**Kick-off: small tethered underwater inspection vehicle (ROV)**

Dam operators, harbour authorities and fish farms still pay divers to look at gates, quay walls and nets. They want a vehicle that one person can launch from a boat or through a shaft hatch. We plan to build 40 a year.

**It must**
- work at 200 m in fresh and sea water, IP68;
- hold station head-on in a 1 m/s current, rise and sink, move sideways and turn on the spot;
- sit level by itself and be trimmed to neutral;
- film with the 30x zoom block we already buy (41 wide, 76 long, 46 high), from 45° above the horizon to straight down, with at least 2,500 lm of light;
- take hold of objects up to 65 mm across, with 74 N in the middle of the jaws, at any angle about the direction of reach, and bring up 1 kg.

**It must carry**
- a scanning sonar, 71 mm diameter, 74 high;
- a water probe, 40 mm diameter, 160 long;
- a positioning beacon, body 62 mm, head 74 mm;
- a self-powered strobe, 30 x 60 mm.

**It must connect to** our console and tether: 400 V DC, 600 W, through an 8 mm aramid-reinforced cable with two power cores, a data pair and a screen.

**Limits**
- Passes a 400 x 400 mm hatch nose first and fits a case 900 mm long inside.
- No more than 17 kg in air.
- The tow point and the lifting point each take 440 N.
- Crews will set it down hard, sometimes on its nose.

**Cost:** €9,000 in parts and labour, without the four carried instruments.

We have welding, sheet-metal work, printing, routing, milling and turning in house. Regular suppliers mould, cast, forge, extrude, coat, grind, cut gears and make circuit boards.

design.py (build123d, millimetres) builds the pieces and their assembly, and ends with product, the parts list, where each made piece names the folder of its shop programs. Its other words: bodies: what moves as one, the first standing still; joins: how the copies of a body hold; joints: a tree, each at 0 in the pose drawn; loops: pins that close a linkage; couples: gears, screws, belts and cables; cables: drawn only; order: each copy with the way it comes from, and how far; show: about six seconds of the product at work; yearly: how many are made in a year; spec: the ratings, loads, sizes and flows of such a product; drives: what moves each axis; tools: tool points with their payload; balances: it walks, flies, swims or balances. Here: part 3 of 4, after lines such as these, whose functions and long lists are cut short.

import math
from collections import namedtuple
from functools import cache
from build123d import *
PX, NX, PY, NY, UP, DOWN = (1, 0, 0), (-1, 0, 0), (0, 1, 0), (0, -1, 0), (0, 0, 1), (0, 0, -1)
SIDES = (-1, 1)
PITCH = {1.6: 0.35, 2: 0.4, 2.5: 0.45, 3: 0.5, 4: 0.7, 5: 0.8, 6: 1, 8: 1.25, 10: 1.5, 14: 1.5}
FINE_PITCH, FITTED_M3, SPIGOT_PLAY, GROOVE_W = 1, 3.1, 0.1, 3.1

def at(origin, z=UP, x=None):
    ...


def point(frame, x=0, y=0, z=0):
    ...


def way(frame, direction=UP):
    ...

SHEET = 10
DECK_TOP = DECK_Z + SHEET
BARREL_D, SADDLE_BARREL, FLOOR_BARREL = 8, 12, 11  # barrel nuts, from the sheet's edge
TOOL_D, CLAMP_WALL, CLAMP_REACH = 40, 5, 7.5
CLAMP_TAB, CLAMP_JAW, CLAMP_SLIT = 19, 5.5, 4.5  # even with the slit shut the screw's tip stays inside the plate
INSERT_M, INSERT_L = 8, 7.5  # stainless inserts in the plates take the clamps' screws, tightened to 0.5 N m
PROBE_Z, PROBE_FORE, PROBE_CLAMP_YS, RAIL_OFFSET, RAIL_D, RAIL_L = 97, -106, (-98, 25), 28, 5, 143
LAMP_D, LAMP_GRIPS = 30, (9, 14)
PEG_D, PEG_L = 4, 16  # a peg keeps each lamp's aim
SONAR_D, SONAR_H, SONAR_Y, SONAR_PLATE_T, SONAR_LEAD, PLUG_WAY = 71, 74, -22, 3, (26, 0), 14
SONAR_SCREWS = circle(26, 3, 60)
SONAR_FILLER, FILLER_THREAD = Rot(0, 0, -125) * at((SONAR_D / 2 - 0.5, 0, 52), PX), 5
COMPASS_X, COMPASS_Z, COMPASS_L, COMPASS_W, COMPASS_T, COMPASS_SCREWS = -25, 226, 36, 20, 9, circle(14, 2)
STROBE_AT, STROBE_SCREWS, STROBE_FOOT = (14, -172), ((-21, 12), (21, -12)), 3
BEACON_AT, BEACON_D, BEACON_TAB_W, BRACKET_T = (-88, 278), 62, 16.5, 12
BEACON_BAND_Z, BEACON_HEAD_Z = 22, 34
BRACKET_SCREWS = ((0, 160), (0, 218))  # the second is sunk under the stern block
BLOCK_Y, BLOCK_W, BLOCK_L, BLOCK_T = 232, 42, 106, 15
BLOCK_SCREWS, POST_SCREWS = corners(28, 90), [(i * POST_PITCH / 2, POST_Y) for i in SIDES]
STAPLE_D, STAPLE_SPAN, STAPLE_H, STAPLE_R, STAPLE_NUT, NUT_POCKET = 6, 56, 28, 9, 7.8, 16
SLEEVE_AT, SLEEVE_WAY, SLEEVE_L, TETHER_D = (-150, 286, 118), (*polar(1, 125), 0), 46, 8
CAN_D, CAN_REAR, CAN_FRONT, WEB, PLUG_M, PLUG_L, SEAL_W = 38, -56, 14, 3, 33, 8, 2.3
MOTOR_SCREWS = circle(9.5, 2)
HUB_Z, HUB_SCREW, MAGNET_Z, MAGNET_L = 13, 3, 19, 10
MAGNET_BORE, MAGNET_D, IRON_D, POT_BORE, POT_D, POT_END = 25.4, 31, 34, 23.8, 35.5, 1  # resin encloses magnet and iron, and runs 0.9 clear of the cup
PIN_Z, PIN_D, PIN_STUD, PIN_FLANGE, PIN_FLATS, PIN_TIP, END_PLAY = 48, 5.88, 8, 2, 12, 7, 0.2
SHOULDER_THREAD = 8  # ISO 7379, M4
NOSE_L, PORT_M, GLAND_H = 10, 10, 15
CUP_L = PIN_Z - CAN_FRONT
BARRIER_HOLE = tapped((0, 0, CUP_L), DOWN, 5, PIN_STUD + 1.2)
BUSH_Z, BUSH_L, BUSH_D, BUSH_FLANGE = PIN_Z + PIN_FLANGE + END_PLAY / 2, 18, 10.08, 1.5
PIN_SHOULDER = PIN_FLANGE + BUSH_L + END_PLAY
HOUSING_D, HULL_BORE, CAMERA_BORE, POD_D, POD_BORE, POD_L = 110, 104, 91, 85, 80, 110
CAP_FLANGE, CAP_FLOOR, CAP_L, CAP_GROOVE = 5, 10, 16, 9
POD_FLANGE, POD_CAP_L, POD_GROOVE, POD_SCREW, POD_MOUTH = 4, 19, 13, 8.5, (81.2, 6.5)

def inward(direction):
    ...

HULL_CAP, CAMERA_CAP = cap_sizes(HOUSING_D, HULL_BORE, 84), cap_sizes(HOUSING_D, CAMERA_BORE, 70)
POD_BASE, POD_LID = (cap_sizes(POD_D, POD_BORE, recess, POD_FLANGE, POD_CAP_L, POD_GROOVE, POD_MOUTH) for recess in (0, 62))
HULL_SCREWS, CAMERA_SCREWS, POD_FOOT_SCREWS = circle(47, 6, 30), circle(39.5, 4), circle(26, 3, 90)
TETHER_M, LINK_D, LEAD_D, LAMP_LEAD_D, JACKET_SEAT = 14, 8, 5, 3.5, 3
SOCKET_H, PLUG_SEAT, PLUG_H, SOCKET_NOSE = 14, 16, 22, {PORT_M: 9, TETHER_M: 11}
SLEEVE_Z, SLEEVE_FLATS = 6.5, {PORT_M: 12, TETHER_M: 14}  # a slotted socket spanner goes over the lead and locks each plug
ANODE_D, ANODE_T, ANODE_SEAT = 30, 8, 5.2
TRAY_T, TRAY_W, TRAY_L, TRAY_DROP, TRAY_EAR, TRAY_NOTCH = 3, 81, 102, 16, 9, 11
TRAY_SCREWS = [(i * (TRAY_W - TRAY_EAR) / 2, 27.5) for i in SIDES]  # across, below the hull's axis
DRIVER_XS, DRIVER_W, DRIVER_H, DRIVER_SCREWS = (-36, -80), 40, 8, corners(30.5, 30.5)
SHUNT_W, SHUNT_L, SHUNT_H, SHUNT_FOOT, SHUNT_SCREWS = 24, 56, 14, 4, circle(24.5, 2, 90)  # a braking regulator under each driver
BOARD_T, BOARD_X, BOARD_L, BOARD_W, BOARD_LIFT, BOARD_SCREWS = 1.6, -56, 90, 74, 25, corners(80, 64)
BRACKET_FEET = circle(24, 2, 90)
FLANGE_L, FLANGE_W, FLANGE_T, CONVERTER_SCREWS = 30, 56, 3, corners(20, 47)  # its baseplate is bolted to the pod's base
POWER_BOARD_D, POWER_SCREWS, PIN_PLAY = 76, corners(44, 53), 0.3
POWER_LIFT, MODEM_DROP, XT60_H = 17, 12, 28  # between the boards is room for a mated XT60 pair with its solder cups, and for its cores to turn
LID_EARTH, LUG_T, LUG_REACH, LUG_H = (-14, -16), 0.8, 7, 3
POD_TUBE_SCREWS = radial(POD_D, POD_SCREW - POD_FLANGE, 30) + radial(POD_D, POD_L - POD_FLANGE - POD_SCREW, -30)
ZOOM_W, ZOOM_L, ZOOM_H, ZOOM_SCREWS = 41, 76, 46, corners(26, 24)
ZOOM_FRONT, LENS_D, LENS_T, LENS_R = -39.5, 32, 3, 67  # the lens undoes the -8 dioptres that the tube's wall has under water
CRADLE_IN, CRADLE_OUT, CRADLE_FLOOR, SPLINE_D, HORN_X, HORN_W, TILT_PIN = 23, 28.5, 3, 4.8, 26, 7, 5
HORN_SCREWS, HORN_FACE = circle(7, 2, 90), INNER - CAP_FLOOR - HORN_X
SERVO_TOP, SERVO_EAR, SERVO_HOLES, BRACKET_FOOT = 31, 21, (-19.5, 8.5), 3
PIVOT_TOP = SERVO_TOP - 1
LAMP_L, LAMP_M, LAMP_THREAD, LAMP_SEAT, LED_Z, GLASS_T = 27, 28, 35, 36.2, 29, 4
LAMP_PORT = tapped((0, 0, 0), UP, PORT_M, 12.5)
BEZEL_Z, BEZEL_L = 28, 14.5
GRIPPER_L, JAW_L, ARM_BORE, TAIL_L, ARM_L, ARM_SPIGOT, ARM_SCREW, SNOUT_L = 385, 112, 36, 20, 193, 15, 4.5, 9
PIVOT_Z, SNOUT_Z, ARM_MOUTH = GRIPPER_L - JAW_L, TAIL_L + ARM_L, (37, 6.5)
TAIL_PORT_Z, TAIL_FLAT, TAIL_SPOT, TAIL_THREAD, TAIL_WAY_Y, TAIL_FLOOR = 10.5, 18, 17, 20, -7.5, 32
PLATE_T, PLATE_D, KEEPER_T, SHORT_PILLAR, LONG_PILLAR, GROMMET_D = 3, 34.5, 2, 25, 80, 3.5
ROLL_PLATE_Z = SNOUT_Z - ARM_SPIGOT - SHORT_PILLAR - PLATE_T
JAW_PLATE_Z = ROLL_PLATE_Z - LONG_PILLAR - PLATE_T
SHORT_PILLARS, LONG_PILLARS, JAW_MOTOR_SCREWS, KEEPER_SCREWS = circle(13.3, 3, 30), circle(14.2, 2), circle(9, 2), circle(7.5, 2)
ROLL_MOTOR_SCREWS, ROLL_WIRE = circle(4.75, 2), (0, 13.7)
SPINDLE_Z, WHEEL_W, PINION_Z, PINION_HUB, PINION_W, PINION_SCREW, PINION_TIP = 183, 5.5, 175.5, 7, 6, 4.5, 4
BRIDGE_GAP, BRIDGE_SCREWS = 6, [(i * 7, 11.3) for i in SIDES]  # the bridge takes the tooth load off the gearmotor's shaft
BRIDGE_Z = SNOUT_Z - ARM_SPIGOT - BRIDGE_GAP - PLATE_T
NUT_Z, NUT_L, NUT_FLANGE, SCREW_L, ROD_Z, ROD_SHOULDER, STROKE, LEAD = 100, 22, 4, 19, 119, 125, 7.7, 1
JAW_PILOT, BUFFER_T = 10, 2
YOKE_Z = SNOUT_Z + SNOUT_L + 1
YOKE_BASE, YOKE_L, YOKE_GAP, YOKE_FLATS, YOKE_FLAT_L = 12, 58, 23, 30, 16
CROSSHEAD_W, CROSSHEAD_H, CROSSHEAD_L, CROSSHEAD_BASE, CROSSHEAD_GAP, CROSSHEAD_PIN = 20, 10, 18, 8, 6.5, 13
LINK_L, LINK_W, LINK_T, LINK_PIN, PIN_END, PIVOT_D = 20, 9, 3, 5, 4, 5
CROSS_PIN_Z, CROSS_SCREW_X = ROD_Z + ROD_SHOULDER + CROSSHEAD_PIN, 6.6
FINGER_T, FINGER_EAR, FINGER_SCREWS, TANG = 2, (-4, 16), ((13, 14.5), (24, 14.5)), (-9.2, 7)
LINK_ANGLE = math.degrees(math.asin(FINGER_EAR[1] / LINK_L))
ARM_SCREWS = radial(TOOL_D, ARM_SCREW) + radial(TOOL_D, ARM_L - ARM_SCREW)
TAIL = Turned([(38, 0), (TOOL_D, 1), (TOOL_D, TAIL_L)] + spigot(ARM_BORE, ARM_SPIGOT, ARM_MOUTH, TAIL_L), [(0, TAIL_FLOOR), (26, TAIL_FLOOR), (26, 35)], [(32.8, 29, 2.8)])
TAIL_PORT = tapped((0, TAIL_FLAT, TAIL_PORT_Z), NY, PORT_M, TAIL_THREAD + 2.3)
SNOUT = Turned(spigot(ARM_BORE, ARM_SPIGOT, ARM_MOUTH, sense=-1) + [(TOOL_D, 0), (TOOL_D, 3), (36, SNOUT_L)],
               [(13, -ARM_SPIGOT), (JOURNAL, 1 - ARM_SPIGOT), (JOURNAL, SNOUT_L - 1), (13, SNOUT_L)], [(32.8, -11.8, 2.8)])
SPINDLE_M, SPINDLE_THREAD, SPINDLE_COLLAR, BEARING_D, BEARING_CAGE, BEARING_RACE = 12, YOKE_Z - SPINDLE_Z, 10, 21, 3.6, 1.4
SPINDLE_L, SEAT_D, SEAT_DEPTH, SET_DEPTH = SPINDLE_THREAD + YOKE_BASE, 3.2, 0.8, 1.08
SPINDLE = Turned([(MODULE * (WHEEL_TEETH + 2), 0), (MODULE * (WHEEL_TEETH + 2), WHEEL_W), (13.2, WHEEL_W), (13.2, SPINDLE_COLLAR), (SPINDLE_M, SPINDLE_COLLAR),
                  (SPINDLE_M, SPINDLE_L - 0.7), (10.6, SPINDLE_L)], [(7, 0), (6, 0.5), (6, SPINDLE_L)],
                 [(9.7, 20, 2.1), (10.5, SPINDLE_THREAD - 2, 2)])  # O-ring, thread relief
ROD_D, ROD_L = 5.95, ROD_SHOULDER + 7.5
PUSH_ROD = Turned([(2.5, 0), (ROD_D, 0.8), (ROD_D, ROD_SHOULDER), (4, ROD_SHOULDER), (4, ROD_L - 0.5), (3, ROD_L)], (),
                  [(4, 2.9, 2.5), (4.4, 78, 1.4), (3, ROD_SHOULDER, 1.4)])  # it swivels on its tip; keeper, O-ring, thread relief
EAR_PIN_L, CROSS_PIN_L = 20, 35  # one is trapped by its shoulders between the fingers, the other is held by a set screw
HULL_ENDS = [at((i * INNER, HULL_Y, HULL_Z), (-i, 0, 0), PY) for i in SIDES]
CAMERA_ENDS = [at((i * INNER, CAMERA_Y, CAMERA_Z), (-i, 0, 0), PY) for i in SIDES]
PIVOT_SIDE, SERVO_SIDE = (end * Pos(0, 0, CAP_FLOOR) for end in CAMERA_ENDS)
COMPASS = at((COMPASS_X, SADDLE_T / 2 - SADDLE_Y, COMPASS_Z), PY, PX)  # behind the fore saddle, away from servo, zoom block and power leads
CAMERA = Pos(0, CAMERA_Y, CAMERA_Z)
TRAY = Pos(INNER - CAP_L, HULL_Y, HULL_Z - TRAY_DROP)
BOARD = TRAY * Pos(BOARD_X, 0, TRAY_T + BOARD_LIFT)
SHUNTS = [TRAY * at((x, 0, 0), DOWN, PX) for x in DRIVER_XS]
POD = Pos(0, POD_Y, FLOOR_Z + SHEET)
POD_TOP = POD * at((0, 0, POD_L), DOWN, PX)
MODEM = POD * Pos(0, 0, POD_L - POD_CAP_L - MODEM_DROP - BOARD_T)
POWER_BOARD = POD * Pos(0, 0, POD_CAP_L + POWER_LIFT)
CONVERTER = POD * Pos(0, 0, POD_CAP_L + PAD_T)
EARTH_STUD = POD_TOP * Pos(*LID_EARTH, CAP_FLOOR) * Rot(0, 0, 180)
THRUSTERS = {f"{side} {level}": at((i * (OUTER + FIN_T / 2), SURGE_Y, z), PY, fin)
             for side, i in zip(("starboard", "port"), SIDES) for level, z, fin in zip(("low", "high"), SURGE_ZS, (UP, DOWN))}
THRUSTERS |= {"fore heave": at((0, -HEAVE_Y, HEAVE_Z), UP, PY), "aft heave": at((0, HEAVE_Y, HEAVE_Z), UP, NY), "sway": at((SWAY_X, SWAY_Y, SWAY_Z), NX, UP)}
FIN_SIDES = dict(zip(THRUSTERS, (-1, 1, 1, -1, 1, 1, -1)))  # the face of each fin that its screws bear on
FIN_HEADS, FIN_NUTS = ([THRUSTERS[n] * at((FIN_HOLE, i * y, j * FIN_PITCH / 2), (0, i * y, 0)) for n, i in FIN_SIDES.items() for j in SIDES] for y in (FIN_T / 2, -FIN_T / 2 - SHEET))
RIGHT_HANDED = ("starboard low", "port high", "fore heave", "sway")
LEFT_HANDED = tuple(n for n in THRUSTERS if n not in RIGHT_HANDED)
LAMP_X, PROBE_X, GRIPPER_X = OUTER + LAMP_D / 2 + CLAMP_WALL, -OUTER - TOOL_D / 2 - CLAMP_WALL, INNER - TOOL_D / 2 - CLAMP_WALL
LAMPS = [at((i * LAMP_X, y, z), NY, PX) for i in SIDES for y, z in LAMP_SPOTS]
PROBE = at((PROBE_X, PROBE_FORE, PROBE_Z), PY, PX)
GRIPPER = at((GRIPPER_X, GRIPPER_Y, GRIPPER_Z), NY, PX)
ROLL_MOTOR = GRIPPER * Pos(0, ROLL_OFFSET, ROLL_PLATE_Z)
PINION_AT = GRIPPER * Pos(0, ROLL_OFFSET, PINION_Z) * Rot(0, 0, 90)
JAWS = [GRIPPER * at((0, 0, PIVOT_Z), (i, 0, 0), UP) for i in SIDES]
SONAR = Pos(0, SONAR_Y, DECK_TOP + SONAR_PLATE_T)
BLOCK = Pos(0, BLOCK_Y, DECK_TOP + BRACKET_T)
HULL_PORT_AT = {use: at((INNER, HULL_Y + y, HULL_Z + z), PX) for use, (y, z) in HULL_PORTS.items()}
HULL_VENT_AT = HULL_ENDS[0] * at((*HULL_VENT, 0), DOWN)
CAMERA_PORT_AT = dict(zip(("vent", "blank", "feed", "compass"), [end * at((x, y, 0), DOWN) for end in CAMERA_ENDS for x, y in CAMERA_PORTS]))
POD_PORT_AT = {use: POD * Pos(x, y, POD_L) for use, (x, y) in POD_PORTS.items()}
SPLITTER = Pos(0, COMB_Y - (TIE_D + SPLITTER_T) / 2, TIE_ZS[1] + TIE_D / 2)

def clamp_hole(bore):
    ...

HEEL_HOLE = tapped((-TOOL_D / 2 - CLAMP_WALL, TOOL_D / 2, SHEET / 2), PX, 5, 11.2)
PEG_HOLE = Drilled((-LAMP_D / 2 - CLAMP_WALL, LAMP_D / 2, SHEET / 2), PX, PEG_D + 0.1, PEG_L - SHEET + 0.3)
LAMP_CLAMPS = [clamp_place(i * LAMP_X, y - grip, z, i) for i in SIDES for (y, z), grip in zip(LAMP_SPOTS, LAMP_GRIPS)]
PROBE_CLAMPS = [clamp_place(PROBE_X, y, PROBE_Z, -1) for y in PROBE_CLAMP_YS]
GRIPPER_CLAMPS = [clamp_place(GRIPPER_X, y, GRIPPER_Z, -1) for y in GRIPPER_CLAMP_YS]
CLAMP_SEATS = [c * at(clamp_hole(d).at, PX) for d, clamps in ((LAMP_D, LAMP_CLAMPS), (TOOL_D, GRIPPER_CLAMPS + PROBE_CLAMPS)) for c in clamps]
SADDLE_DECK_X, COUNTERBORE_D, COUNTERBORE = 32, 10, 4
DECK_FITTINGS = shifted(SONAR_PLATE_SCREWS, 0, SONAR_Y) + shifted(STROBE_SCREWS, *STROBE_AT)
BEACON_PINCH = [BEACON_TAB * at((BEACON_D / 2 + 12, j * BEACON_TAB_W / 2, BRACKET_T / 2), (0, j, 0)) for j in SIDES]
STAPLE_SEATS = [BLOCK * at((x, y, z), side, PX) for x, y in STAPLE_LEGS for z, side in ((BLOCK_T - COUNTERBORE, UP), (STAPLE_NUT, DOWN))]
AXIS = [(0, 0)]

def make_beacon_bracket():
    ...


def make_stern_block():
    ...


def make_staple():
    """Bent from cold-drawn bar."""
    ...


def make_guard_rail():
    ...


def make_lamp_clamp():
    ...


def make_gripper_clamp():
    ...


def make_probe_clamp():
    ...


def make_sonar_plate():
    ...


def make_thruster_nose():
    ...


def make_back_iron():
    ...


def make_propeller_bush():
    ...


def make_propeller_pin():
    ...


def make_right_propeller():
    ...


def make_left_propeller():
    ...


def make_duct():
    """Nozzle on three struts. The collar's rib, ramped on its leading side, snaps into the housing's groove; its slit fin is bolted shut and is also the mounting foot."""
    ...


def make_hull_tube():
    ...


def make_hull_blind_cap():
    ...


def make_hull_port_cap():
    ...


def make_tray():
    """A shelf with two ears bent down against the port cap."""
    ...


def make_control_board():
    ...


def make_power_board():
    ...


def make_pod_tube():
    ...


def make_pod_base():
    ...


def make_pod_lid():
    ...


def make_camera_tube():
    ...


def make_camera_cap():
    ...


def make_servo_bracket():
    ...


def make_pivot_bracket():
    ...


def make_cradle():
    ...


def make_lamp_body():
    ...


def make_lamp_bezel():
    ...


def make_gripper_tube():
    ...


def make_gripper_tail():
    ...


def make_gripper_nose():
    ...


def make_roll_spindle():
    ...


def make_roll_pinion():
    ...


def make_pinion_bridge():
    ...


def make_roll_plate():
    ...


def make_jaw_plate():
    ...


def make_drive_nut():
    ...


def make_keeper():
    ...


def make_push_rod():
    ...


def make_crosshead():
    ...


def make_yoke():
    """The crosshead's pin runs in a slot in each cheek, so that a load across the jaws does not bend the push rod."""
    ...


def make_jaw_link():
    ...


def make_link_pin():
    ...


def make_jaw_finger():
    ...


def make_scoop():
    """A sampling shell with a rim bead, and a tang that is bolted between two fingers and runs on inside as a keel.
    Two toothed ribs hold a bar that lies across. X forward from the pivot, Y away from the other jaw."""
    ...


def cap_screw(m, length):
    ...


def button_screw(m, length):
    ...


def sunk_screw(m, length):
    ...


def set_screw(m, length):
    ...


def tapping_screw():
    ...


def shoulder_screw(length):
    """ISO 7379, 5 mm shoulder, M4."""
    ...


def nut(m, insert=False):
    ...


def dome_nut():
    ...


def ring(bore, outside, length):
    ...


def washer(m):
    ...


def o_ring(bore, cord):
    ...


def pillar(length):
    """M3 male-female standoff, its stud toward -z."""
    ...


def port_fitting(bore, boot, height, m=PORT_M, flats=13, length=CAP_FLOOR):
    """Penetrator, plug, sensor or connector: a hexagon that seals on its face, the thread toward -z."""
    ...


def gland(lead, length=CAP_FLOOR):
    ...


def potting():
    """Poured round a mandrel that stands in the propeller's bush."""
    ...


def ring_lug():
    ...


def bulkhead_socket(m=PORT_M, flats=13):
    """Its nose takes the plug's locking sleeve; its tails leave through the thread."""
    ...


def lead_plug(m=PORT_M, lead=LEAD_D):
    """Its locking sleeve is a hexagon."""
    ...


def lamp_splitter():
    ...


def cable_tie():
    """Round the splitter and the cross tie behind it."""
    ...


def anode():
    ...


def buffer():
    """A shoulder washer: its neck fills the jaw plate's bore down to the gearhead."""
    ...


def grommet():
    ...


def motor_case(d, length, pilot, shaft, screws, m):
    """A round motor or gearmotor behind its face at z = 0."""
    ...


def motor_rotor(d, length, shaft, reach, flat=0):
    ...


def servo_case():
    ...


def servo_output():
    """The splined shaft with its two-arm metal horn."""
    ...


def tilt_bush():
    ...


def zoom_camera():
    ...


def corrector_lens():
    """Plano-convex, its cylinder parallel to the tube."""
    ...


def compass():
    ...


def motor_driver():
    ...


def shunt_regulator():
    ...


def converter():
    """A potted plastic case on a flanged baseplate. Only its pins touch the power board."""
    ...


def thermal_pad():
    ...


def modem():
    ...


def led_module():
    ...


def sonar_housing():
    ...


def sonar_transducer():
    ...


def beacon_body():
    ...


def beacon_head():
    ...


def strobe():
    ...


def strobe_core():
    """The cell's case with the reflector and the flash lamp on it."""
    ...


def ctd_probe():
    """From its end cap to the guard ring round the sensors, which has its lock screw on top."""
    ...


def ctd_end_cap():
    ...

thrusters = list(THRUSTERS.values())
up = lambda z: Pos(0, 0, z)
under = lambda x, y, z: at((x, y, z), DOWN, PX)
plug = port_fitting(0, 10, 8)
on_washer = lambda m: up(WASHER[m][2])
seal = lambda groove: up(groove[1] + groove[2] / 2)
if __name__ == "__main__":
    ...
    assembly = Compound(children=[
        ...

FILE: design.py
        *[t * under(0, 0, CAN_REAR) * make_thruster_nose() for t in thrusters],  # Thruster nose
        *[t * up(CAN_REAR + SEAL_W / 2) * o_ring(31, 1.5) for t in thrusters],  # Nose O-ring
        *[t * under(0, 0, CAN_REAR - NOSE_L) * gland(LEAD_D) for t in thrusters],  # Thruster penetrator
        *[t * up(MAGNET_Z) * ring(MAGNET_BORE, MAGNET_D, MAGNET_L) for t in thrusters],  # Outer magnet
        *[t * under(0, 0, MAGNET_Z + MAGNET_L) * make_back_iron() for t in thrusters],  # Back iron
        *[t * potting() for t in thrusters],  # Magnet potting
        *[THRUSTERS[n] * make_right_propeller() for n in RIGHT_HANDED],  # Right propeller
        *[THRUSTERS[n] * make_left_propeller() for n in LEFT_HANDED],  # Left propeller
        *[t * up(BUSH_Z) * make_propeller_bush() for t in thrusters],  # Propeller bush
        *[t * up(PIN_Z + PIN_SHOULDER) * washer(4) for t in thrusters],  # Thrust washer
        *[t * up(PIN_Z) * make_propeller_pin() for t in thrusters],  # Propeller pin
        *[t * up(PIN_Z + PIN_SHOULDER) * on_washer(4) * nut(4, True) for t in thrusters],  # Propeller nut
        *[t * make_duct() for t in thrusters],  # Duct
        *[seat * washer(4) for seat in FIN_HEADS + FIN_NUTS],  # Duct washer
        *[seat * on_washer(4) * button_screw(4, 30) for seat in FIN_HEADS],  # Duct screw
        *[seat * on_washer(4) * nut(4, True) for seat in FIN_NUTS],  # Duct nut

        HULL_ENDS[0] * up(CAP_FLANGE) * make_hull_tube(),  # Hull tube-1
        HULL_ENDS[0] * make_hull_blind_cap(),  # Hull blind cap-1
        HULL_ENDS[1] * make_hull_port_cap(),  # Hull port cap-1
        *[end * seal(HULL_CAP.grooves[0]) * o_ring(99, 2.5) for end in HULL_ENDS],  # Hull O-ring
        HULL_PORT_AT["link"] * gland(LINK_D),  # Link penetrator-1
        HULL_PORT_AT["depth"] * port_fitting(0, 11, 11),  # Depth sensor-1
        *[p * plug for p in (HULL_VENT_AT, POD_PORT_AT["vent"], CAMERA_PORT_AT["vent"], CAMERA_PORT_AT["blank"])],  # Test plug
        TRAY * make_tray(),  # Tray-1
        *[TRAY * at((-TRAY_T, y, TRAY_DROP - z), NX) * cap_screw(3, 8) for y, z in TRAY_SCREWS],  # Tray screw
        *[TRAY * Pos(x, 0, TRAY_T) * motor_driver() for x in DRIVER_XS],  # Motor driver
        *[TRAY * Pos(x + u, v, TRAY_T + 4) * cap_screw(3, 8) for x in DRIVER_XS for u, v in DRIVER_SCREWS],  # Driver screw
        *[s * shunt_regulator() for s in SHUNTS],  # Shunt regulator
        *[s * Pos(x, y, SHUNT_FOOT) * cap_screw(3, 8) for s in SHUNTS for x, y in SHUNT_SCREWS],  # Regulator screw
        *[BOARD * Pos(x, y, -BOARD_LIFT) * pillar(BOARD_LIFT) for x, y in BOARD_SCREWS],  # Board standoff
        BOARD * make_control_board(),  # Control board-1
        *[BOARD * Pos(x, y, BOARD_T) * cap_screw(3, 8) for x, y in BOARD_SCREWS],  # Board screw

        POD * make_pod_base(),  # Pod base-1
        POD * up(POD_FLANGE) * make_pod_tube(),  # Pod tube-1
        POD_TOP * make_pod_lid(),  # Pod lid-1
        *[end * seal(POD_BASE.grooves[0]) * o_ring(75, 2.5) for end in (POD, POD_TOP)],  # Pod O-ring
        *[POD * up(POD_FLANGE) * at(p, n) * washer(3) for p, n in POD_TUBE_SCREWS],  # Bonding washer
        *[POD * up(POD_FLANGE) * at(p, n) * on_washer(3) * button_screw(3, 6) for p, n in POD_TUBE_SCREWS],  # Pod tube screw
        POD * up(POD_CAP_L) * ring(POD_BORE - 2, POD_BORE - 1, POD_L - 2 * POD_CAP_L),  # Pod liner-1
        *[POD * under(x, y, COUNTERBORE - SHEET) * button_screw(5, 16) for x, y in POD_FOOT_SCREWS],  # Pod foot screw
        POD * under(0, 0, 0) * anode(),  # Anode-1
        POD * under(0, 0, -ANODE_SEAT) * button_screw(5, 16),  # Anode screw-1
        EARTH_STUD * ring_lug(),  # Earth lug-1
        EARTH_STUD * up(LUG_T) * cap_screw(3, 6),  # Earth screw-1
        *[POD_TOP * Pos(x, y, POD_CAP_L) * pillar(MODEM_DROP) for x, y in POWER_SCREWS],  # Modem standoff
        MODEM * modem(),  # Tether modem-1
        *[MODEM * under(x, y, 0) * cap_screw(3, 8) for x, y in POWER_SCREWS],  # Modem screw
        *[POD * Pos(x, y, POD_CAP_L) * pillar(POWER_LIFT) for x, y in POWER_SCREWS],  # Power standoff
        POWER_BOARD * make_power_board(),  # Power board-1
        *[POWER_BOARD * Pos(x, y, BOARD_T) * cap_screw(3, 8) for x, y in POWER_SCREWS],  # Board screw
        CONVERTER * converter(),  # Converter-1
        *[CONVERTER * Pos(x, y, FLANGE_T) * cap_screw(3, 8) for x, y in CONVERTER_SCREWS],  # Converter screw
        CONVERTER * thermal_pad(),  # Thermal pad-1
        POD_PORT_AT["link"] * bulkhead_socket(TETHER_M, 19),  # Link socket-1
        POD_PORT_AT["link"] * lead_plug(TETHER_M, LINK_D),  # Link plug-1
        POD_PORT_AT["tether"] * port_fitting(TETHER_D, 15, 25, TETHER_M, 19),  # Tether connector-1

        CAMERA_ENDS[0] * up(CAP_FLANGE) * make_camera_tube(),  # Camera tube-1
        *[end * make_camera_cap() for end in CAMERA_ENDS],  # Camera cap
        *[end * seal(CAMERA_CAP.grooves[0]) * o_ring(86, 2.5) for end in CAMERA_ENDS],  # Camera O-ring
        CAMERA_PORT_AT["feed"] * gland(LEAD_D),  # Camera penetrator-1
        CAMERA_PORT_AT["compass"] * gland(LAMP_LEAD_D),  # Compass penetrator-1
        PIVOT_SIDE * make_pivot_bracket(),  # Pivot bracket-1
        SERVO_SIDE * make_servo_bracket(),  # Servo bracket-1
        *[side * Pos(x, y, BRACKET_FOOT) * cap_screw(3, 8) for side in (PIVOT_SIDE, SERVO_SIDE) for x, y in BRACKET_FEET],  # Bracket screw
        SERVO_SIDE * servo_case(),  # Tilt servo-1
        SERVO_SIDE * servo_output(),  # Tilt servo output-1
        *[SERVO_SIDE * Pos(x, 0, SERVO_EAR + 2) * tapping_screw() for x in SERVO_HOLES],  # Servo screw
        CAMERA * make_cradle(),  # Cradle-1
        *[CAMERA * at((CRADLE_IN, y, z), NX) * cap_screw(2, 5) for y, z in HORN_SCREWS],  # Horn screw
        CAMERA * at((-CRADLE_IN, 0, 0), NX) * ring(0, TILT_PIN, 16),  # Tilt pin-1
        PIVOT_SIDE * up(PIVOT_TOP) * tilt_bush(),  # Tilt bush-1
        CAMERA * zoom_camera(),  # Zoom camera-1
        CAMERA * at((0, ZOOM_FRONT + LENS_T, 0), NY, PX) * corrector_lens(),  # Corrector lens-1
        *[CAMERA * under(x, y, -ZOOM_H / 2 - CRADLE_FLOOR) * cap_screw(2, 6) for x, y in ZOOM_SCREWS],  # Camera screw
        COMPASS * compass(),  # Compass-1
        *[COMPASS * Pos(x, y, COMPASS_T) * button_screw(3, 16) for x, y in COMPASS_SCREWS],  # Compass screw

        *[lamp * make_lamp_body() for lamp in LAMPS],  # Lamp body
        *[lamp * up(LED_Z) * led_module() for lamp in LAMPS],  # LED module
        *[lamp * up((LAMP_THREAD + LAMP_SEAT) / 2) * o_ring(22, 1.5) for lamp in LAMPS],  # Lamp O-ring
        *[lamp * up(LAMP_SEAT) * ring(0, 26.5, GLASS_T) for lamp in LAMPS],  # Lamp glass
        *[lamp * up(BEZEL_Z) * make_lamp_bezel() for lamp in LAMPS],  # Lamp bezel
        *[lamp * under(0, 0, 0) * gland(LAMP_LEAD_D) for lamp in LAMPS],  # Lamp penetrator
        SPLITTER * lamp_splitter(),  # Lamp splitter-1
        SPLITTER * cable_tie(),  # Cable tie-1
        *[c * make_lamp_clamp() for c in LAMP_CLAMPS],  # Lamp clamp
        *[c * at(clamp_hole(LAMP_D).at, PX) * up(1) * cap_screw(5, 25) for c in LAMP_CLAMPS],  # Lamp clamp screw
        *[c * at(PEG_HOLE.at, PX) * up(-SHEET) * ring(0, PEG_D, PEG_L) for c in LAMP_CLAMPS],  # Lamp peg

        GRIPPER * make_gripper_tail(),  # Gripper tail-1
        GRIPPER * at(TAIL_PORT.at, PY) * gland(LEAD_D, TAIL_THREAD),  # Gripper penetrator-1
        GRIPPER * up(TAIL_L) * make_gripper_tube(),  # Gripper tube-1
        GRIPPER * up(SNOUT_Z) * make_gripper_nose(),  # Gripper nose-1
        *[GRIPPER * place * o_ring(32, 2) for place in (seal(TAIL.grooves[0]), up(SNOUT_Z) * seal(SNOUT.grooves[0]))],  # Gripper O-ring
        *[GRIPPER * up(TAIL_L) * at(p, n) * button_screw(3, 8) for p, n in ARM_SCREWS],  # Gripper tube screw
        GRIPPER * up(SPINDLE_Z) * Rot(0, 0, 90) * make_roll_spindle(),  # Roll spindle-1
        GRIPPER * up(SPINDLE_Z) * seal(SPINDLE.grooves[0]) * o_ring(9.5, 1.5),  # Spindle O-ring-1
        GRIPPER * up(SPINDLE_Z + SPINDLE_COLLAR) * ring(SPINDLE_M, BEARING_D - 0.2, BEARING_CAGE),  # Thrust bearing-1
        GRIPPER * up(SPINDLE_Z + SPINDLE_COLLAR + BEARING_CAGE) * ring(SPINDLE_M + 0.2, BEARING_D, BEARING_RACE),  # Thrust bearing race-1
        GRIPPER * up(YOKE_Z - 1) * ring(12.2, 16, 0.95),  # Yoke washer-1
        *[GRIPPER * under(x, y, SNOUT_Z - ARM_SPIGOT) * pillar(SHORT_PILLAR) for x, y in SHORT_PILLARS],  # Short pillar
        GRIPPER * up(ROLL_PLATE_Z) * make_roll_plate(),  # Roll plate-1
        *[GRIPPER * under(x, y, ROLL_PLATE_Z) * cap_screw(3, 8) for x, y in SHORT_PILLARS],  # Roll plate screw
        ROLL_MOTOR * motor_case(13, 44, 5.5, 3, tuple(ROLL_MOTOR_SCREWS), 1.6),  # Roll gearmotor-1
        ROLL_MOTOR * Rot(0, 0, 90) * motor_rotor(13, 44, 2.98, 14, 1),  # Roll gearmotor shaft-1
        *[ROLL_MOTOR * Pos(x, y, PLATE_T) * cap_screw(1.6, 6) for x, y in ROLL_MOTOR_SCREWS],  # Roll motor screw
        PINION_AT * make_roll_pinion(),  # Roll pinion-1
        PINION_AT * at((3, 0, PINION_SCREW), PX) * set_screw(2, 2),  # Pinion set screw-1
        *[GRIPPER * Pos(x, y, BRIDGE_Z + PLATE_T) * ring(3.2, 5, BRIDGE_GAP) for x, y in BRIDGE_SCREWS],  # Bridge spacer
        GRIPPER * up(BRIDGE_Z) * make_pinion_bridge(),  # Pinion bridge-1
        *[GRIPPER * under(x, y, BRIDGE_Z) * cap_screw(3, 16) for x, y in BRIDGE_SCREWS],  # Bridge screw
        *[GRIPPER * under(x, y, ROLL_PLATE_Z) * pillar(LONG_PILLAR) for x, y in LONG_PILLARS],  # Guide pillar
        GRIPPER * up(JAW_PLATE_Z) * make_jaw_plate(),  # Jaw plate-1
        GRIPPER * Pos(*ROLL_WIRE, JAW_PLATE_Z) * grommet(),  # Wire grommet-1
        *[GRIPPER * under(x, y, JAW_PLATE_Z) * cap_screw(3, 8) for x, y in LONG_PILLARS],  # Jaw plate screw
        GRIPPER * up(JAW_PLATE_Z) * motor_case(22, 50, JAW_PILOT, 6, tuple(JAW_MOTOR_SCREWS), 2),  # Jaw gearmotor-1
        GRIPPER * up(JAW_PLATE_Z) * motor_rotor(22, 50, 6, SCREW_L),  # Lead screw-1
        *[GRIPPER * Pos(x, y, JAW_PLATE_Z + PLATE_T) * cap_screw(2, 6) for x, y in JAW_MOTOR_SCREWS],  # Jaw motor screw
        GRIPPER * up(JAW_PLATE_Z + PLATE_T) * buffer(),  # Jaw buffer-1
        GRIPPER * up(NUT_Z) * make_drive_nut(),  # Drive nut-1
        GRIPPER * up(NUT_Z + NUT_L) * make_keeper(),  # Keeper-1
        *[GRIPPER * Pos(x, y, NUT_Z + NUT_L + KEEPER_T) * cap_screw(2.5, 6) for x, y in KEEPER_SCREWS],  # Keeper screw
        GRIPPER * up(ROD_Z) * make_push_rod(),  # Push rod-1
        GRIPPER * up(ROD_Z) * seal(PUSH_ROD.grooves[1]) * o_ring(4.2, 1),  # Rod O-ring-1
        GRIPPER * up(ROD_Z + ROD_SHOULDER) * make_crosshead(),  # Crosshead-1
        GRIPPER * at((-CROSS_PIN_L / 2, 0, CROSS_PIN_Z), PX) * ring(0, LINK_PIN, CROSS_PIN_L),  # Crosshead pin-1
        GRIPPER * at((CROSS_SCREW_X, LINK_PIN / 2 + 3, CROSS_PIN_Z), PY) * set_screw(3, 3),  # Crosshead set screw-1
        GRIPPER * up(YOKE_Z) * make_yoke(),  # Yoke-1
        GRIPPER * at((0, SPINDLE_M / 2 - SET_DEPTH + 10, YOKE_Z + YOKE_BASE / 2), PY) * set_screw(3, 10),  # Yoke set screw-1
        GRIPPER * at((-YOKE_FLATS / 2, 0, PIVOT_Z), NX) * shoulder_screw(YOKE_FLATS),  # Jaw pivot-1
        GRIPPER * at((YOKE_FLATS / 2, 0, PIVOT_Z), PX) * nut(4, True),  # Pivot nut-1
        *[jaw * Pos(*FINGER_EAR, 0.1) * Rot(0, 0, 180 + LINK_ANGLE) * make_jaw_link() for jaw in JAWS],  # Jaw link
        *[jaw * up(z) * make_jaw_finger() for jaw in JAWS for z in (TANG[0] - FINGER_T, TANG[1])],  # Jaw finger
        *[jaw * Pos(*FINGER_EAR, (sum(TANG) - EAR_PIN_L) / 2) * make_link_pin() for jaw in JAWS],  # Link pin
        *[jaw * make_scoop() for jaw in JAWS],  # Scoop
        *[jaw * under(x, y, TANG[0] - FINGER_T) * button_screw(3, 25) for jaw in JAWS for x, y in FINGER_SCREWS],  # Scoop screw
        *[jaw * Pos(x, y, TANG[1] + FINGER_T) * nut(3, True) for jaw in JAWS for x, y in FINGER_SCREWS],  # Scoop nut
        *[c * make_gripper_clamp() for c in GRIPPER_CLAMPS],  # Gripper clamp
        *[c * at(clamp_hole(TOOL_D).at, PX) * up(1) * cap_screw(5, 25) for c in GRIPPER_CLAMPS],  # Gripper clamp screw
        *[c * at(HEEL_HOLE.at, NX) * up(SHEET) * button_screw(5, 20) for c in GRIPPER_CLAMPS],  # Heel screw

        SONAR * up(-SONAR_PLATE_T) * make_sonar_plate(),  # Sonar plate-1
        SONAR * sonar_housing(),  # Sonar head-1
        SONAR * sonar_transducer(),  # Sonar transducer-1
        SONAR * SONAR_FILLER * button_screw(3, 6),  # Filler screw-1
        *[SONAR * under(x, y, -SONAR_PLATE_T) * sunk_screw(3, 8) for x, y in SONAR_SCREWS],  # Sonar screw

        Pos(*STROBE_AT, DECK_TOP) * strobe(),  # Strobe-1
        Pos(*STROBE_AT, DECK_TOP) * strobe_core(),  # Strobe lamp-1
        *[Pos(x, y, DECK_TOP + SONAR_PLATE_T) * button_screw(4, 12) for x, y in DECK_FITTINGS],  # Fitting screw
        up(DECK_TOP) * make_beacon_bracket(),  # Beacon bracket-1
        *[Pos(x, y, DECK_TOP + BRACKET_T - sunk) * button_screw(5, 20) for (x, y), sunk in zip(BRACKET_SCREWS, (0, COUNTERBORE))],  # Beacon bracket screw
        Pos(*BEACON_AT, DECK_TOP) * beacon_body(),  # Beacon body-1
        Pos(*BEACON_AT, DECK_TOP) * beacon_head(),  # Beacon transducer-1
        Pos(*BEACON_AT, DECK_TOP + BEACON_BAND_Z) * ring(65, 66, BEACON_HEAD_Z - BEACON_BAND_Z),  # Beacon band-1
        up(DECK_TOP) * BEACON_PINCH[0] * cap_screw(5, 25),  # Beacon screw-1
        up(DECK_TOP) * BEACON_PINCH[1] * nut(5, True),  # Beacon nut-1
        BLOCK * make_stern_block(),  # Stern block-1
        *[BLOCK * Pos(x, y, BLOCK_T) * button_screw(5, 25) for x, y in BLOCK_SCREWS],  # Block screw
        *[Pos(x, y, DECK_TOP + BRACKET_T + BLOCK_T) * washer(5) for x, y in POST_SCREWS],  # Lifting washer
        *[Pos(x, y, DECK_TOP + BRACKET_T + BLOCK_T) * on_washer(5) * cap_screw(5, 50) for x, y in POST_SCREWS],  # Lifting screw
        BLOCK * up(1) * make_staple(),  # Recovery staple-1
        *[seat * ring(6.4, 12, 1.6) for seat in STAPLE_SEATS],  # Staple washer
        *[seat * up(1.6) * nut(STAPLE_D) for seat in STAPLE_SEATS],  # Staple nut
        PROBE * ctd_probe(),  # CTD probe-1
        PROBE * ctd_end_cap(),  # CTD end cap-1
        *[c * make_probe_clamp() for c in PROBE_CLAMPS],  # Probe clamp
        *[c * at(clamp_hole(TOOL_D).at, PX) * up(1) * cap_screw(5, 25) for c in PROBE_CLAMPS],  # Probe clamp screw
        *[seat * washer(5) for seat in CLAMP_SEATS],  # Clamp washer
        *[seat * up(-CLAMP_TAB - INSERT_L) * ring(5, INSERT_M, INSERT_L) for seat in CLAMP_SEATS],  # Threaded insert
        at((PROBE_X - RAIL_OFFSET, sum(PROBE_CLAMP_YS) / 2, PROBE_Z), PY) * make_guard_rail(),  # Guard rail-1
        *[at((PROBE_X - RAIL_OFFSET, y + j * SHEET / 2, PROBE_Z), (0, j, 0)) * dome_nut() for j, y in zip(SIDES, PROBE_CLAMP_YS)],  # Rail nut
    ])


# ---------------------------------------------------------------- product: pieces
ALU, SHEET_ALU, STAINLESS, ACETAL = "aluminium 6061-T6", "aluminium 5052-H32", "stainless steel 316", "acetal (POM)"
BLACK, ANODISED, BRIGHT = "black plastic", "#202226 anodised", "stainless steel"


def thread(d, z0, z1, male=False, pitch=None, spots=AXIS):
    return [{"male": male, "d": d, "pitch": pitch or PITCH[d], "from": [x, y, z0], "to": [x, y, z1]} for x, y in spots]


def made(material, finish, *names):
    return {n: {"folder": n.lower().replace(" ", "_"), "material": material, "finish": finish} for n in names}


def standard(size, *names):
    return {n: {"bought": size, "material": "rubber NBR", "finish": "black rubber"} if "ORING" in size else {"bought": size, "material": STAINLESS, "finish": BRIGHT} for n in names}


def unit(name, material, finish, grams, threads=()):
    return {"bought": name, "material": material, "finish": finish, "grams": grams, "threads": list(threads)}


def standoff(length):
    return unit(f"round standoff M3 x {length}, male-female", ALU, "aluminium", round(0.053 * length, 1), thread(3, 0, -6, True) + thread(3, length, length - 8))


def connector(name, grams, m, plug=False):
    """Keyed, with a face O-ring; the plug is moulded on its lead and locked by a threaded sleeve."""
    nose = thread(SOCKET_NOSE[m], SOCKET_H, SLEEVE_Z, not plug, 0.75)
    return unit(f"keyed subsea {name}, 30 bar", *(("polyurethane", BLACK) if plug else (ALU, ANODISED)), grams, nose + thread(m, 0, -CAP_FLOOR, True) * (not plug))


def penetrator(lead, length=CAP_FLOOR):
    return unit(f"cable penetrator M10 x {length} for a {lead} mm lead, compression seal and face O-ring, 30 bar", ALU, ANODISED, 5, thread(PORT_M, 0, -length, True))


THRUST_BEARING = "thrust ball bearing F12-21M, 12 x 21 x 5"
PORT_THREAD = thread(PORT_M, 0, -CAP_FLOOR, True)
THRUSTER_MOTOR = "brushless motor 30 x 42, 24 V 110 W, 7000 rpm"
SERVO = "mini servo 270 degrees, 5 V 2 W, 0.3 N m, with potentiometer and horn"
ROLL_GEARMOTOR = "DC gear motor 13 mm, 275:1, 24 V 2 W, 0.3 N m, 0.45 N m peak"
JAW_GEARMOTOR = "DC gear motor 22 mm, 53:1, M6 threaded shaft on a thrust bearing, 24 V 12 W"
SONAR_UNIT = "scanning sonar 71 x 74 with stepper motor, 180 kHz, 24 V 4 W"
BEACON_UNIT = "acoustic positioning beacon, 24 V 3 W"
PROBE_UNIT = "conductivity, temperature and depth probe 40 x 160, 24 V 1 W"
STROBE_UNIT = "self-contained recovery strobe, potted with its battery"
pieces = {
    **made("PP", BLACK, "Starboard plate", "Port plate", "Deck", "Saddle", "Hanger", "Stern floor", "Beacon bracket", "Stern block", "Lead guard", "Lead comb"),
    **made(ACETAL, BLACK, "Lamp clamp", "Gripper clamp", "Probe clamp", "Barrier cup", "Propeller bush", "Gripper tail", "Gripper nose", "Yoke"),
    **made(ALU, "#ffe100 paint", "Float tube"),
    **made("PVC", BLACK, "Float cap"),
    **made("foam", BLACK, "Buoyancy block", "Mid buoyancy block"),
    **made("titanium grade 2", BRIGHT, "Roll spindle"),
    **made(ALU, ANODISED, "Thruster housing", "Thruster nose", "Hull tube", "Hull blind cap", "Hull port cap", "Pod tube", "Pod base", "Pod lid",
           "Camera cap", "Lamp body", "Lamp bezel", "Gripper tube", "Stern post"),
    **made(ALU, "aluminium", "Roll plate", "Jaw plate"),
    **made(SHEET_ALU, "aluminium", "Tray", "Sonar plate"),
    **made("stainless steel 430", BRIGHT, "Magnet hub", "Back iron"),
    **made(STAINLESS, BRIGHT, "Trim weight", "Recovery staple", "Guard rail", "Push rod", "Crosshead", "Link pin", "Jaw finger", "Propeller pin", "Cross tie"),
    **made("brass C360", "brass", "Roll pinion"),
    **made("phosphor bronze", "bronze", "Keeper", "Drive nut", "Jaw link", "Pinion bridge"),
    **made("PA12", BLACK, "Right propeller", "Left propeller", "Duct", "Servo bracket", "Pivot bracket", "Cradle", "Scoop"),
    **made("acrylic", "clear", "Camera tube"),
    **made("FR4", "green plastic", "Control board", "Power board"),
    **standard("ISO7380 M3x6", "Motor screw", "Pod tube screw", "Filler screw"),
    **standard("ISO7380 M3x8", "Gripper tube screw"),
    **standard("ISO7380 M3x16", "Compass screw"),
    **standard("ISO7380 M3x25", "Scoop screw"),
    **standard("ISO7380 M4x12", "Fitting screw"),
    **standard("ISO7380 M4x20", "Housing screw", "Tie screw"),
    **standard("ISO7380 M4x30", "Duct screw"),
    **standard("ISO7380 M5x16", "Anode screw", "Pod foot screw"),
    **standard("ISO7380 M5x20", "Saddle screw", "Deck screw", "Hanger screw", "Post screw", "Float screw", "Weight screw", "Heel screw", "Beacon bracket screw"),
    **standard("ISO4762 M4x70", "Guard screw"),
    **standard("ISO4762 M5x50", "Lifting screw"),
    **standard("ISO4762 M5x55", "Mid foam screw"),
    **standard("ISO4762 M5x70", "Foam screw"),
    **standard("ISO7380 M5x25", "Floor screw", "Block screw", "Long hanger screw"),
    **standard("ISO4762 M1.6x6", "Roll motor screw"),
    **standard("ISO4762 M2x5", "Horn screw"),
    **standard("ISO4762 M2x6", "Jaw motor screw", "Camera screw"),
    **standard("ISO4762 M2.5x6", "Keeper screw"),
    **standard("ISO4762 M3x8", "Tray screw", "Driver screw", "Regulator screw", "Board screw", "Modem screw", "Converter screw", "Bracket screw",
               "Roll plate screw", "Jaw plate screw"),
    **standard("ISO4762 M3x6", "Earth screw"),
    **standard("ISO4762 M3x16", "Bridge screw"),
    **standard("ISO4762 M5x25", "Lamp clamp screw", "Gripper clamp screw", "Probe clamp screw", "Beacon screw"),
    **standard("ISO10642 M3x8", "Sonar screw"),
    **standard("ISO4026 M2x2", "Pinion set screw"),
    **standard("ISO4026 M3x3", "Crosshead set screw"),
    **standard("ISO4026 M3x5", "Hub set screw"),
    **standard("ISO4026 M3x10", "Yoke set screw"),
    **standard("TAPPING 2.2x6.5", "Servo screw"),
    **standard("ISO10511 M3", "Scoop nut"),
    **standard("ISO10511 M4", "Pivot nut", "Propeller nut", "Duct nut"),
    **standard("ISO7040 M5", "Beacon nut"),
    **standard("ISO7040 M8", "Eye nut"),
    **standard("ISO4032 M6", "Staple nut"),
    **standard("DIN1587 M5", "Rail nut"),
    **standard("ISO7089 M4", "Thrust washer", "Duct washer"),
    **standard("ISO7089 M5", "Clamp washer", "Lifting washer"),
    **standard("ISO7089 M6", "Staple washer"),
    **standard("ISO2338 4x16", "Lamp peg"),
    **standard("ISO2338 5x35", "Crosshead pin"),
    **standard("ISO2338 5x16", "Tilt pin"),
    **standard("ORING 4.2x1", "Rod O-ring"),
    **standard("ORING 9.5x1.5", "Spindle O-ring"),
    **standard("ORING 22x1.5", "Lamp O-ring"),
    **standard("ORING 31x1.5", "Barrier O-ring", "Nose O-ring"),
    **standard("ORING 32x2", "Gripper O-ring"),
    **standard("ORING 75x2.5", "Pod O-ring"),
    **standard("ORING 76x2.5", "Float O-ring"),
    **standard("ORING 86x2.5", "Camera O-ring"),
    **standard("ORING 99x2.5", "Hull O-ring"),
    **{f"{use} penetrator": penetrator(d) for use, d in {"Thruster": LEAD_D, "Camera": LEAD_D, "Link": LINK_D, "Lamp": LAMP_LEAD_D, "Compass": LAMP_LEAD_D}.items()},
    "Gripper penetrator": penetrator(LEAD_D, TAIL_THREAD),
    # Plugs are alike only where their pins are: lamps 2, thrusters 3, sonar, probe and beacon 4, gripper 5, camera 12.
    "Lead socket": connector("bulkhead socket M10, 2 to 12 pins as its lead, 7 A", 6, PORT_M),
    "Lead plug": connector("plug for a 5 mm lead, with a 12 mm hexagon sleeve", 3, PORT_M, True),
    "Gripper socket": connector("bulkhead socket M10, 5 pins (one unused), 7 A", 6, PORT_M),
    "Gripper plug": connector("5-pin plug for a 5 mm lead, with a 12 mm hexagon sleeve", 3, PORT_M, True),
    "Link socket": connector("bulkhead socket M14 x 1.5, 2 x 25 A and 4 signal pins", 14, TETHER_M),
    "Link plug": connector("plug for an 8 mm lead, with a 14 mm hexagon sleeve", 5, TETHER_M, True),
    "Lamp splitter": unit("moulded subsea splice, one lead to four, 30 bar", "polyurethane", BLACK, 5),
    "Cable tie": unit("cable tie 3.6", "PA6", BLACK, 0.3),
    "Barrel nut": unit("barrel nut M5, 8 x 10, A4, with locking patch", STAINLESS, BRIGHT, 2.6,
                       [{"male": False, "d": 5, "pitch": PITCH[5], "from": [BARREL_D / 2, 0, SHEET / 2], "to": [-BARREL_D / 2, 0, SHEET / 2]}]),
    "Threaded insert": unit("threaded insert M5 in M8 x 7.5, A4, with locking patch", STAINLESS, BRIGHT, 1.6, thread(5, 0, INSERT_L) + thread(INSERT_M, 0, INSERT_L, True)),
    "Guard spacer": unit("round spacer 12 x 4.5 x 45", "PA6", BLACK, 5),
    "Bridge spacer": unit("round spacer 5 x 3.2 x 6", ALU, "aluminium", 0.2),
    "Jaw buffer": unit("shoulder washer 14 x 6.6, polyurethane 90 Shore A", "TPU", "#c8a24a rubber", 0.4),
    "Bonding washer": unit("serrated earthing washer DIN 6798 A M3, A4", STAINLESS, BRIGHT, 0.06),
    "Pod liner": unit("polyester insulating sleeve 79 x 72 x 0.5, 4 kV", "PET", "white plastic", 12),
    "Thermal pad": unit("graphite thermal pad 0.2 thick, for a flanged quarter brick", "graphite", "dark grey paint", 1),
    "Anode": unit("zinc disc anode 30 x 8", "zinc", "zinc steel", 36),
    "Magnet potting": unit("marine epoxy potting resin", "epoxy", BLACK, 3),
    "Corrector lens": unit("plano-convex cylinder lens 32, focal length 130", "glass", "clear", 5),
    "Earth lug": unit("toothed flag ring terminal M3", "copper", "copper", 0.5),
    "Wire grommet": unit("rubber grommet 2.2 in a 3.5 hole", "silicone", "black rubber", 0.1),
    "Tether thimble": unit("open cable thimble 50 for 8 mm cable", "PA6", BLACK, 4),
    "Thrust bearing": unit(THRUST_BEARING, "steel", "steel", 4), "Thrust bearing race": unit(THRUST_BEARING, "steel", "steel", 2),
    "Test plug": unit("vacuum test plug M10 with face O-ring", ALU, ANODISED, 5, PORT_THREAD),
    "Depth sensor": unit("depth and temperature sensor M10, 30 bar, 5 V", ALU, ANODISED, 7, PORT_THREAD),
    "Tether connector": unit("subsea bulkhead connector M14 x 1.5, 600 V, five contacts (four pins and a leading earth), with plug",
                             ALU, ANODISED, 20, thread(TETHER_M, 0, -CAP_FLOOR, True)),
    "Tether seizing": unit("aramid seizing cord 1 mm, wound at 50 N", "aramid", "#d8c25a plastic", 1.5),
    "Tether sleeve": unit("heavy-wall adhesive-lined shrink sleeve", "TPU", "#ffcf5a plastic", 4),
    "Foam washer": unit("large washer ISO 7093 M5, A4", STAINLESS, BRIGHT, 1.5),
    "Towing eye": unit("long-shank eye bolt M8 x 20, A4", STAINLESS, BRIGHT, 55, thread(8, 0, -20, True)),
    "Thruster motor": unit(THRUSTER_MOTOR, "steel", "steel", 110, thread(3, 0, -4.5, spots=MOTOR_SCREWS)),
    "Thruster rotor": unit(THRUSTER_MOTOR, "steel", "steel", 45),
    "Inner magnet": unit("ring magnet 18 x 10 x 10, sintered NdFeB N35SH 1.17 T, 8 radial poles, epoxy coated", "NdFeB", "dark grey paint", 13.2),
    "Outer magnet": unit("ring magnet 31 x 25.4 x 10, sintered NdFeB N35SH 1.17 T, 8 radial poles, epoxy coated", "NdFeB", "dark grey paint", 18.6),
    "Jaw pivot": unit("shoulder screw ISO 7379 5 x 30, M4, A4", STAINLESS, BRIGHT, 7, thread(4, -YOKE_FLATS, -YOKE_FLATS - SHOULDER_THREAD, True)),
    "Motor driver": unit("four-channel reversing brushless motor driver, 24 V, 4 x 10 A, with current limit, ramp and current output, on a heat spreader", "aluminium", "blue plastic", 30),
    "Shunt regulator": unit("shunt regulator for 24 V drives, clamps at 26.5 V into its 2 ohm resistor, 13 A pulse, with 1000 uF, on a heat spreader", "aluminium", "blue plastic", 25),
    "Converter": unit("DC-DC converter 400 V to 24 V, 600 W, reinforced isolation, quarter brick in a potted plastic case on a flanged baseplate, with thermal cut-out",
                      "aluminium", "dark grey plastic", 90),
    "Tether modem": unit("tether modem, 100BASE-T1 and two RS-485 ports to one pair, 24 V 3 W", "FR4", "blue plastic", 20),
    "Compass": unit("potted compass, gyro and tilt sensor 36 x 20 x 9 with its lead, 30 bar, 5 V", "polyurethane", BLACK, 9),
    "Board standoff": standoff(BOARD_LIFT), "Modem standoff": standoff(MODEM_DROP), "Power standoff": standoff(POWER_LIFT),
    "Short pillar": standoff(SHORT_PILLAR), "Guide pillar": standoff(LONG_PILLAR),
    "Tilt servo": unit(SERVO, "ABS", BLACK, 13),
    "Tilt servo output": unit(SERVO, "aluminium", "aluminium", 3, thread(2, HORN_FACE, HORN_FACE + HORN_X - CRADLE_OUT, spots=HORN_SCREWS)),
    "Tilt bush": unit("flanged polymer bearing 5 x 7 x 8", ACETAL, "white plastic", 0.2),
    "Zoom camera": unit("block camera 1080p50, 30x zoom, with H.264 encoder (100BASE-T1) and VISCA on RS-485, 12 V 6 W",
                        "ABS", "dark grey plastic", 230, thread(2, -ZOOM_H / 2, 4.5 - ZOOM_H / 2, spots=ZOOM_SCREWS)),
    "LED module": unit("LED module 18 mm with driver, 24 V 10 W, 700 lm", "aluminium", "white plastic", 3),
    "Lamp glass": unit("toughened glass window 26.5 x 4", "glass", "clear", 5.5),
    "Roll gearmotor": unit(ROLL_GEARMOTOR, "steel", "steel", 25, thread(1.6, 0, -4.5, spots=ROLL_MOTOR_SCREWS)),
    "Roll gearmotor shaft": unit(ROLL_GEARMOTOR, "steel", "steel", 7),
    "Jaw gearmotor": unit(JAW_GEARMOTOR, "steel", "steel", 70, thread(2, 0, -4.5, spots=JAW_MOTOR_SCREWS)),
    "Lead screw": unit(JAW_GEARMOTOR, "steel", "steel", 25, thread(6, 2, SCREW_L, True)),
    "Yoke washer": unit("polymer thrust washer 12 x 16 x 1", "PTFE", "dark grey plastic", 0.2),
    "Sonar head": unit(SONAR_UNIT, ACETAL, "#26282b plastic", 367, thread(3, 0, 7, spots=SONAR_SCREWS)
                       + [{"male": False, "d": 3, "pitch": PITCH[3], "from": point(SONAR_FILLER), "to": point(SONAR_FILLER, z=-FILLER_THREAD)}]),
    "Sonar transducer": unit(SONAR_UNIT, "brass", "brass", 60),
    "Beacon body": unit(BEACON_UNIT, ACETAL, BLACK, 220), "Beacon band": unit(BEACON_UNIT, STAINLESS, BRIGHT, 10),
    "Beacon transducer": unit(BEACON_UNIT, "polyurethane", "#f6ec8c plastic", 140),
    "Strobe": unit(STROBE_UNIT, "acrylic", "clear", 24), "Strobe lamp": unit(STROBE_UNIT, "aluminium", "white plastic", 12),
    "CTD probe": unit(PROBE_UNIT, "titanium grade 2", BRIGHT, 372), "CTD end cap": unit(PROBE_UNIT, ACETAL, BLACK, 8),
}
for name, planned in {
    "Thruster housing": thread(PLUG_M, CAN_REAR + SEAL_W, CAN_REAR + 9, pitch=FINE_PITCH) + thread(PLUG_M, CAN_FRONT - SEAL_W, CAN_FRONT - 9, pitch=FINE_PITCH),
    "Thruster nose": thread(PLUG_M, -PLUG_L, -SEAL_W, True, FINE_PITCH) + thread(PORT_M, NOSE_L, 0),
    "Barrier cup": thread(PLUG_M, -PLUG_L, -SEAL_W, True, FINE_PITCH) + thread(5, CUP_L, CUP_L - BARRIER_HOLE.tap_depth),
    "Propeller pin": thread(5, -PIN_STUD, -1.5, True) + thread(4, PIN_SHOULDER + PIN_TIP, PIN_SHOULDER + 1.2, True),
    "Lamp body": thread(LAMP_M, LAMP_THREAD, LAMP_L + 2, True, FINE_PITCH) + thread(PORT_M, 0, LAMP_PORT.tap_depth),
    "Lamp bezel": thread(LAMP_M, 0, 9, pitch=FINE_PITCH),
    "Roll spindle": thread(SPINDLE_M, SPINDLE_L, SPINDLE_THREAD, True, FINE_PITCH),
    "Yoke": thread(SPINDLE_M, 0, YOKE_BASE, pitch=FINE_PITCH),
    "Push rod": thread(4, ROD_L, ROD_SHOULDER + 1.4, True),
    "Crosshead": thread(4, 0, CROSSHEAD_BASE),
}.items():
    pieces[name]["threads"] = planned


# ---------------------------------------------------------------- product: bodies, joins and joints
def copies(piece, last, first=1):
    return [f"{piece}-{k}" for k in range(first, last + 1)]


def ones(*names, k=1):
    return [f"{n}-{k}" for n in names]


NUMBERED = list(enumerate(THRUSTERS, 1))
PROPELLER = {n: f"{hand} propeller-{k}" for hand, names in (("Right", RIGHT_HANDED), ("Left", LEFT_HANDED)) for k, n in enumerate(names, 1)}
JAW_NAMES = list(enumerate(("upper", "lower"), 1))
bodies = {
    "frame": ["Starboard plate-1"],
    **{f"{n} rotor": ones("Thruster rotor", "Magnet hub", "Hub set screw", "Inner magnet", k=k) for k, n in NUMBERED},
    **{f"{n} propeller": [PROPELLER[n], *ones("Outer magnet", "Back iron", "Magnet potting", "Propeller bush", k=k)] for k, n in NUMBERED},
    "camera": ones("Cradle", "Tilt servo output", "Tilt pin", "Zoom camera", "Corrector lens") + copies("Horn screw", 2) + copies("Camera screw", 4),
    "transducer": ["Sonar transducer-1"],
    "gripper head": ones("Roll spindle", "Spindle O-ring", "Thrust bearing", "Yoke", "Yoke set screw", "Jaw pivot", "Pivot nut"),
    "roll pinion": ones("Roll pinion", "Roll gearmotor shaft", "Pinion set screw"),
    "lead screw": ["Lead screw-1"],
    "drive nut": ones("Drive nut", "Keeper") + copies("Keeper screw", 2),
    "push rod": ones("Push rod", "Rod O-ring", "Crosshead", "Crosshead pin", "Crosshead set screw"),
    **{f"{n} link": [f"Jaw link-{k}"] for k, n in JAW_NAMES},
    **{f"{n} jaw": ones("Scoop", "Link pin", k=k) + [c for p in ("Jaw finger", "Scoop screw", "Scoop nut") for c in copies(p, 2 * k, 2 * k - 1)] for k, n in JAW_NAMES},
}
# Screws in metal go in with threadlocker, except those on earthing washers. The anode guards the pod, which the tether earths to the ship.
joins = [
    *[[f"Float cap-{k}", f"Float tube-{(k + 1) // 2}", "glue"] for k in range(1, 5)],
    *[j for k, n in NUMBERED for j in (
        [f"Inner magnet-{k}", f"Magnet hub-{k}", "glue"], [f"Outer magnet-{k}", f"Back iron-{k}", "glue"],
        [f"Back iron-{k}", f"Magnet potting-{k}", "glue"], [f"Magnet potting-{k}", PROPELLER[n], "glue"], [f"Propeller bush-{k}", PROPELLER[n], "press"],
        [f"Duct-{k}", f"Thruster housing-{k}", "clamp"], [f"Duct-{k}", f"Thruster housing-{k}", "snap"])],
    *[j for k in range(1, 5) for j in ([f"LED module-{k}", f"Lamp body-{k}", "glue"], [f"Lamp clamp-{k}", f"Lamp body-{k}", "clamp"])],
    *[j for k in (1, 2) for j in ([f"Gripper clamp-{k}", "Gripper tube-1", "clamp"], [f"Probe clamp-{k}", "CTD probe-1", "clamp"])],
    ["Beacon bracket-1", "Beacon body-1", "clamp"],
    ["Tether thimble-1", "Towing eye-1", "linked"],  # an open thimble, which the bight of the tether closes
    ["Tether sleeve-1", "Tether seizing-1", "glue"], ["Cable tie-1", "Lamp splitter-1", "tie"], ["Cable tie-1", "Cross tie-2", "tie"],
    ["Tilt pin-1", "Cradle-1", "glue"], ["Tilt bush-1", "Pivot bracket-1", "press"], ["Corrector lens-1", "Zoom camera-1", "glue"],
    ["Jaw buffer-1", "Jaw plate-1", "glue"],
    ["Roll pinion-1", "Roll gearmotor shaft-1", "glue"],  # retaining compound, beside the set screw on the flat
]
FORWARD, CROSS_PIN = way(GRIPPER), point(GRIPPER, z=CROSS_PIN_Z)
OPEN = 360 * STROKE / LEAD


def hinge(name, on, moves, origin, axis, **more):
    return {"name": name, "type": "hinge", "on": on, "moves": moves, "at": origin, "axis": axis, **more}


joints = [
    *[hinge(n, "frame", f"{n} propeller", point(t, z=BUSH_Z + BUSH_L / 2), way(t)) for n, t in THRUSTERS.items()],
    *[hinge(f"{n} motor", "frame", f"{n} rotor", point(t), way(t)) for n, t in THRUSTERS.items()],
    hinge("camera tilt", "frame", "camera", point(CAMERA), PX, range=[-135, 135]),
    hinge("sonar scan", "frame", "transducer", point(SONAR, z=36), UP),
    hinge("gripper roll", "frame", "gripper head", point(GRIPPER, z=SNOUT_Z), FORWARD),
    hinge("roll motor", "frame", "roll pinion", point(ROLL_MOTOR), FORWARD),
    hinge("jaw screw", "frame", "lead screw", point(GRIPPER, z=JAW_PLATE_Z), FORWARD, range=[0, OPEN]),  # self-locking; it stops when the shunt shows the work or the buffer
    {"name": "nut travel", "type": "slide", "on": "frame", "moves": "drive nut", "at": point(GRIPPER, z=NUT_Z), "axis": FORWARD, "range": [-STROKE, 0]},
    {"name": "rod travel", "type": "slide", "on": "gripper head", "moves": "push rod", "at": point(GRIPPER, z=SNOUT_Z), "axis": FORWARD, "range": [-STROKE, 0]},
    *[hinge(f"{n} jaw", "gripper head", f"{n} jaw", point(JAWS[k - 1]), way(JAWS[k - 1]), range=[0, 20]) for k, n in JAW_NAMES],
    *[hinge(f"{n} link", "push rod", f"{n} link", CROSS_PIN, way(JAWS[k - 1])) for k, n in JAW_NAMES],
]
loops = [
    {"between": ["drive nut", "push rod"], "at": point(GRIPPER, z=NUT_Z + NUT_L + KEEPER_T / 2), "axis": FORWARD},
    *[{"between": [f"{n} link", f"{n} jaw"], "at": point(JAWS[k - 1], *FINGER_EAR, LINK_T / 2), "axis": way(JAWS[k - 1])} for k, n in JAW_NAMES],
]


# ---------------------------------------------------------------- product: order of assembly
def put(names, direction=None, travel=40):
    step = {"put": [names] if isinstance(names, str) else names}
    return {**step, "from": direction, "travel": travel} if direction else step


def group(name, steps, direction=None, travel=40):
    return [{"group": name, "steps": steps}, put("@" + name, direction, travel)]


def laid(name, how):
    return {"put": [name], "in_place": how}


def sealed(piece, seal, direction):
    return [put(piece), put(seal, direction, 30)]


def thruster_steps(k, n):
    jet, nose = way(THRUSTERS[n]), way(THRUSTERS[n], DOWN)
    return [
        put(f"Thruster housing-{k}"), put(ones("Thruster motor", "Thruster rotor", k=k), nose, 90), put(copies("Motor screw", 2 * k, 2 * k - 1), jet),
        *group(f"{n} inner rotor", [put(f"Magnet hub-{k}"), put(f"Inner magnet-{k}", jet)], jet), put(f"Hub set screw-{k}", way(THRUSTERS[n], PX)),
        *group(f"{n} barrier", sealed(f"Barrier cup-{k}", f"Barrier O-ring-{k}", nose), jet),
        put(f"Propeller pin-{k}", jet),
        *group(f"{n} outer rotor", [put(PROPELLER[n]), put(f"Propeller bush-{k}", nose, 60), put(f"Back iron-{k}", nose), put(f"Outer magnet-{k}", nose),
                                    laid(f"Magnet potting-{k}", "poured")], jet, 70),
        put(f"Thrust washer-{k}", jet), put(f"Propeller nut-{k}", jet), put(f"Duct-{k}", nose, 160),
        *group(f"{n} nose", sealed(f"Thruster nose-{k}", f"Nose O-ring-{k}", jet), nose), put(f"Thruster penetrator-{k}", nose)]


def duct_bolts(k, n):
    head, back = (way(THRUSTERS[n], (0, i * FIN_SIDES[n], 0)) for i in (1, -1))
    return [put(copies("Duct washer", 2 * k, 2 * k - 1), head), put(copies("Duct screw", 2 * k, 2 * k - 1), head),
            put(copies("Duct washer", len(FIN_HEADS) + 2 * k, len(FIN_HEADS) + 2 * k - 1), back, 15), put(copies("Duct nut", 2 * k, 2 * k - 1), back, 15)]


def float_steps(k):
    ends = ((2 * k - 1, NY), (2 * k, PY))
    return [put(f"Float tube-{k}"), *[s for n, side in ends for s in group(f"float end {n}", sealed(f"Float cap-{n}", f"Float O-ring-{n}", inward(side)), side)]]
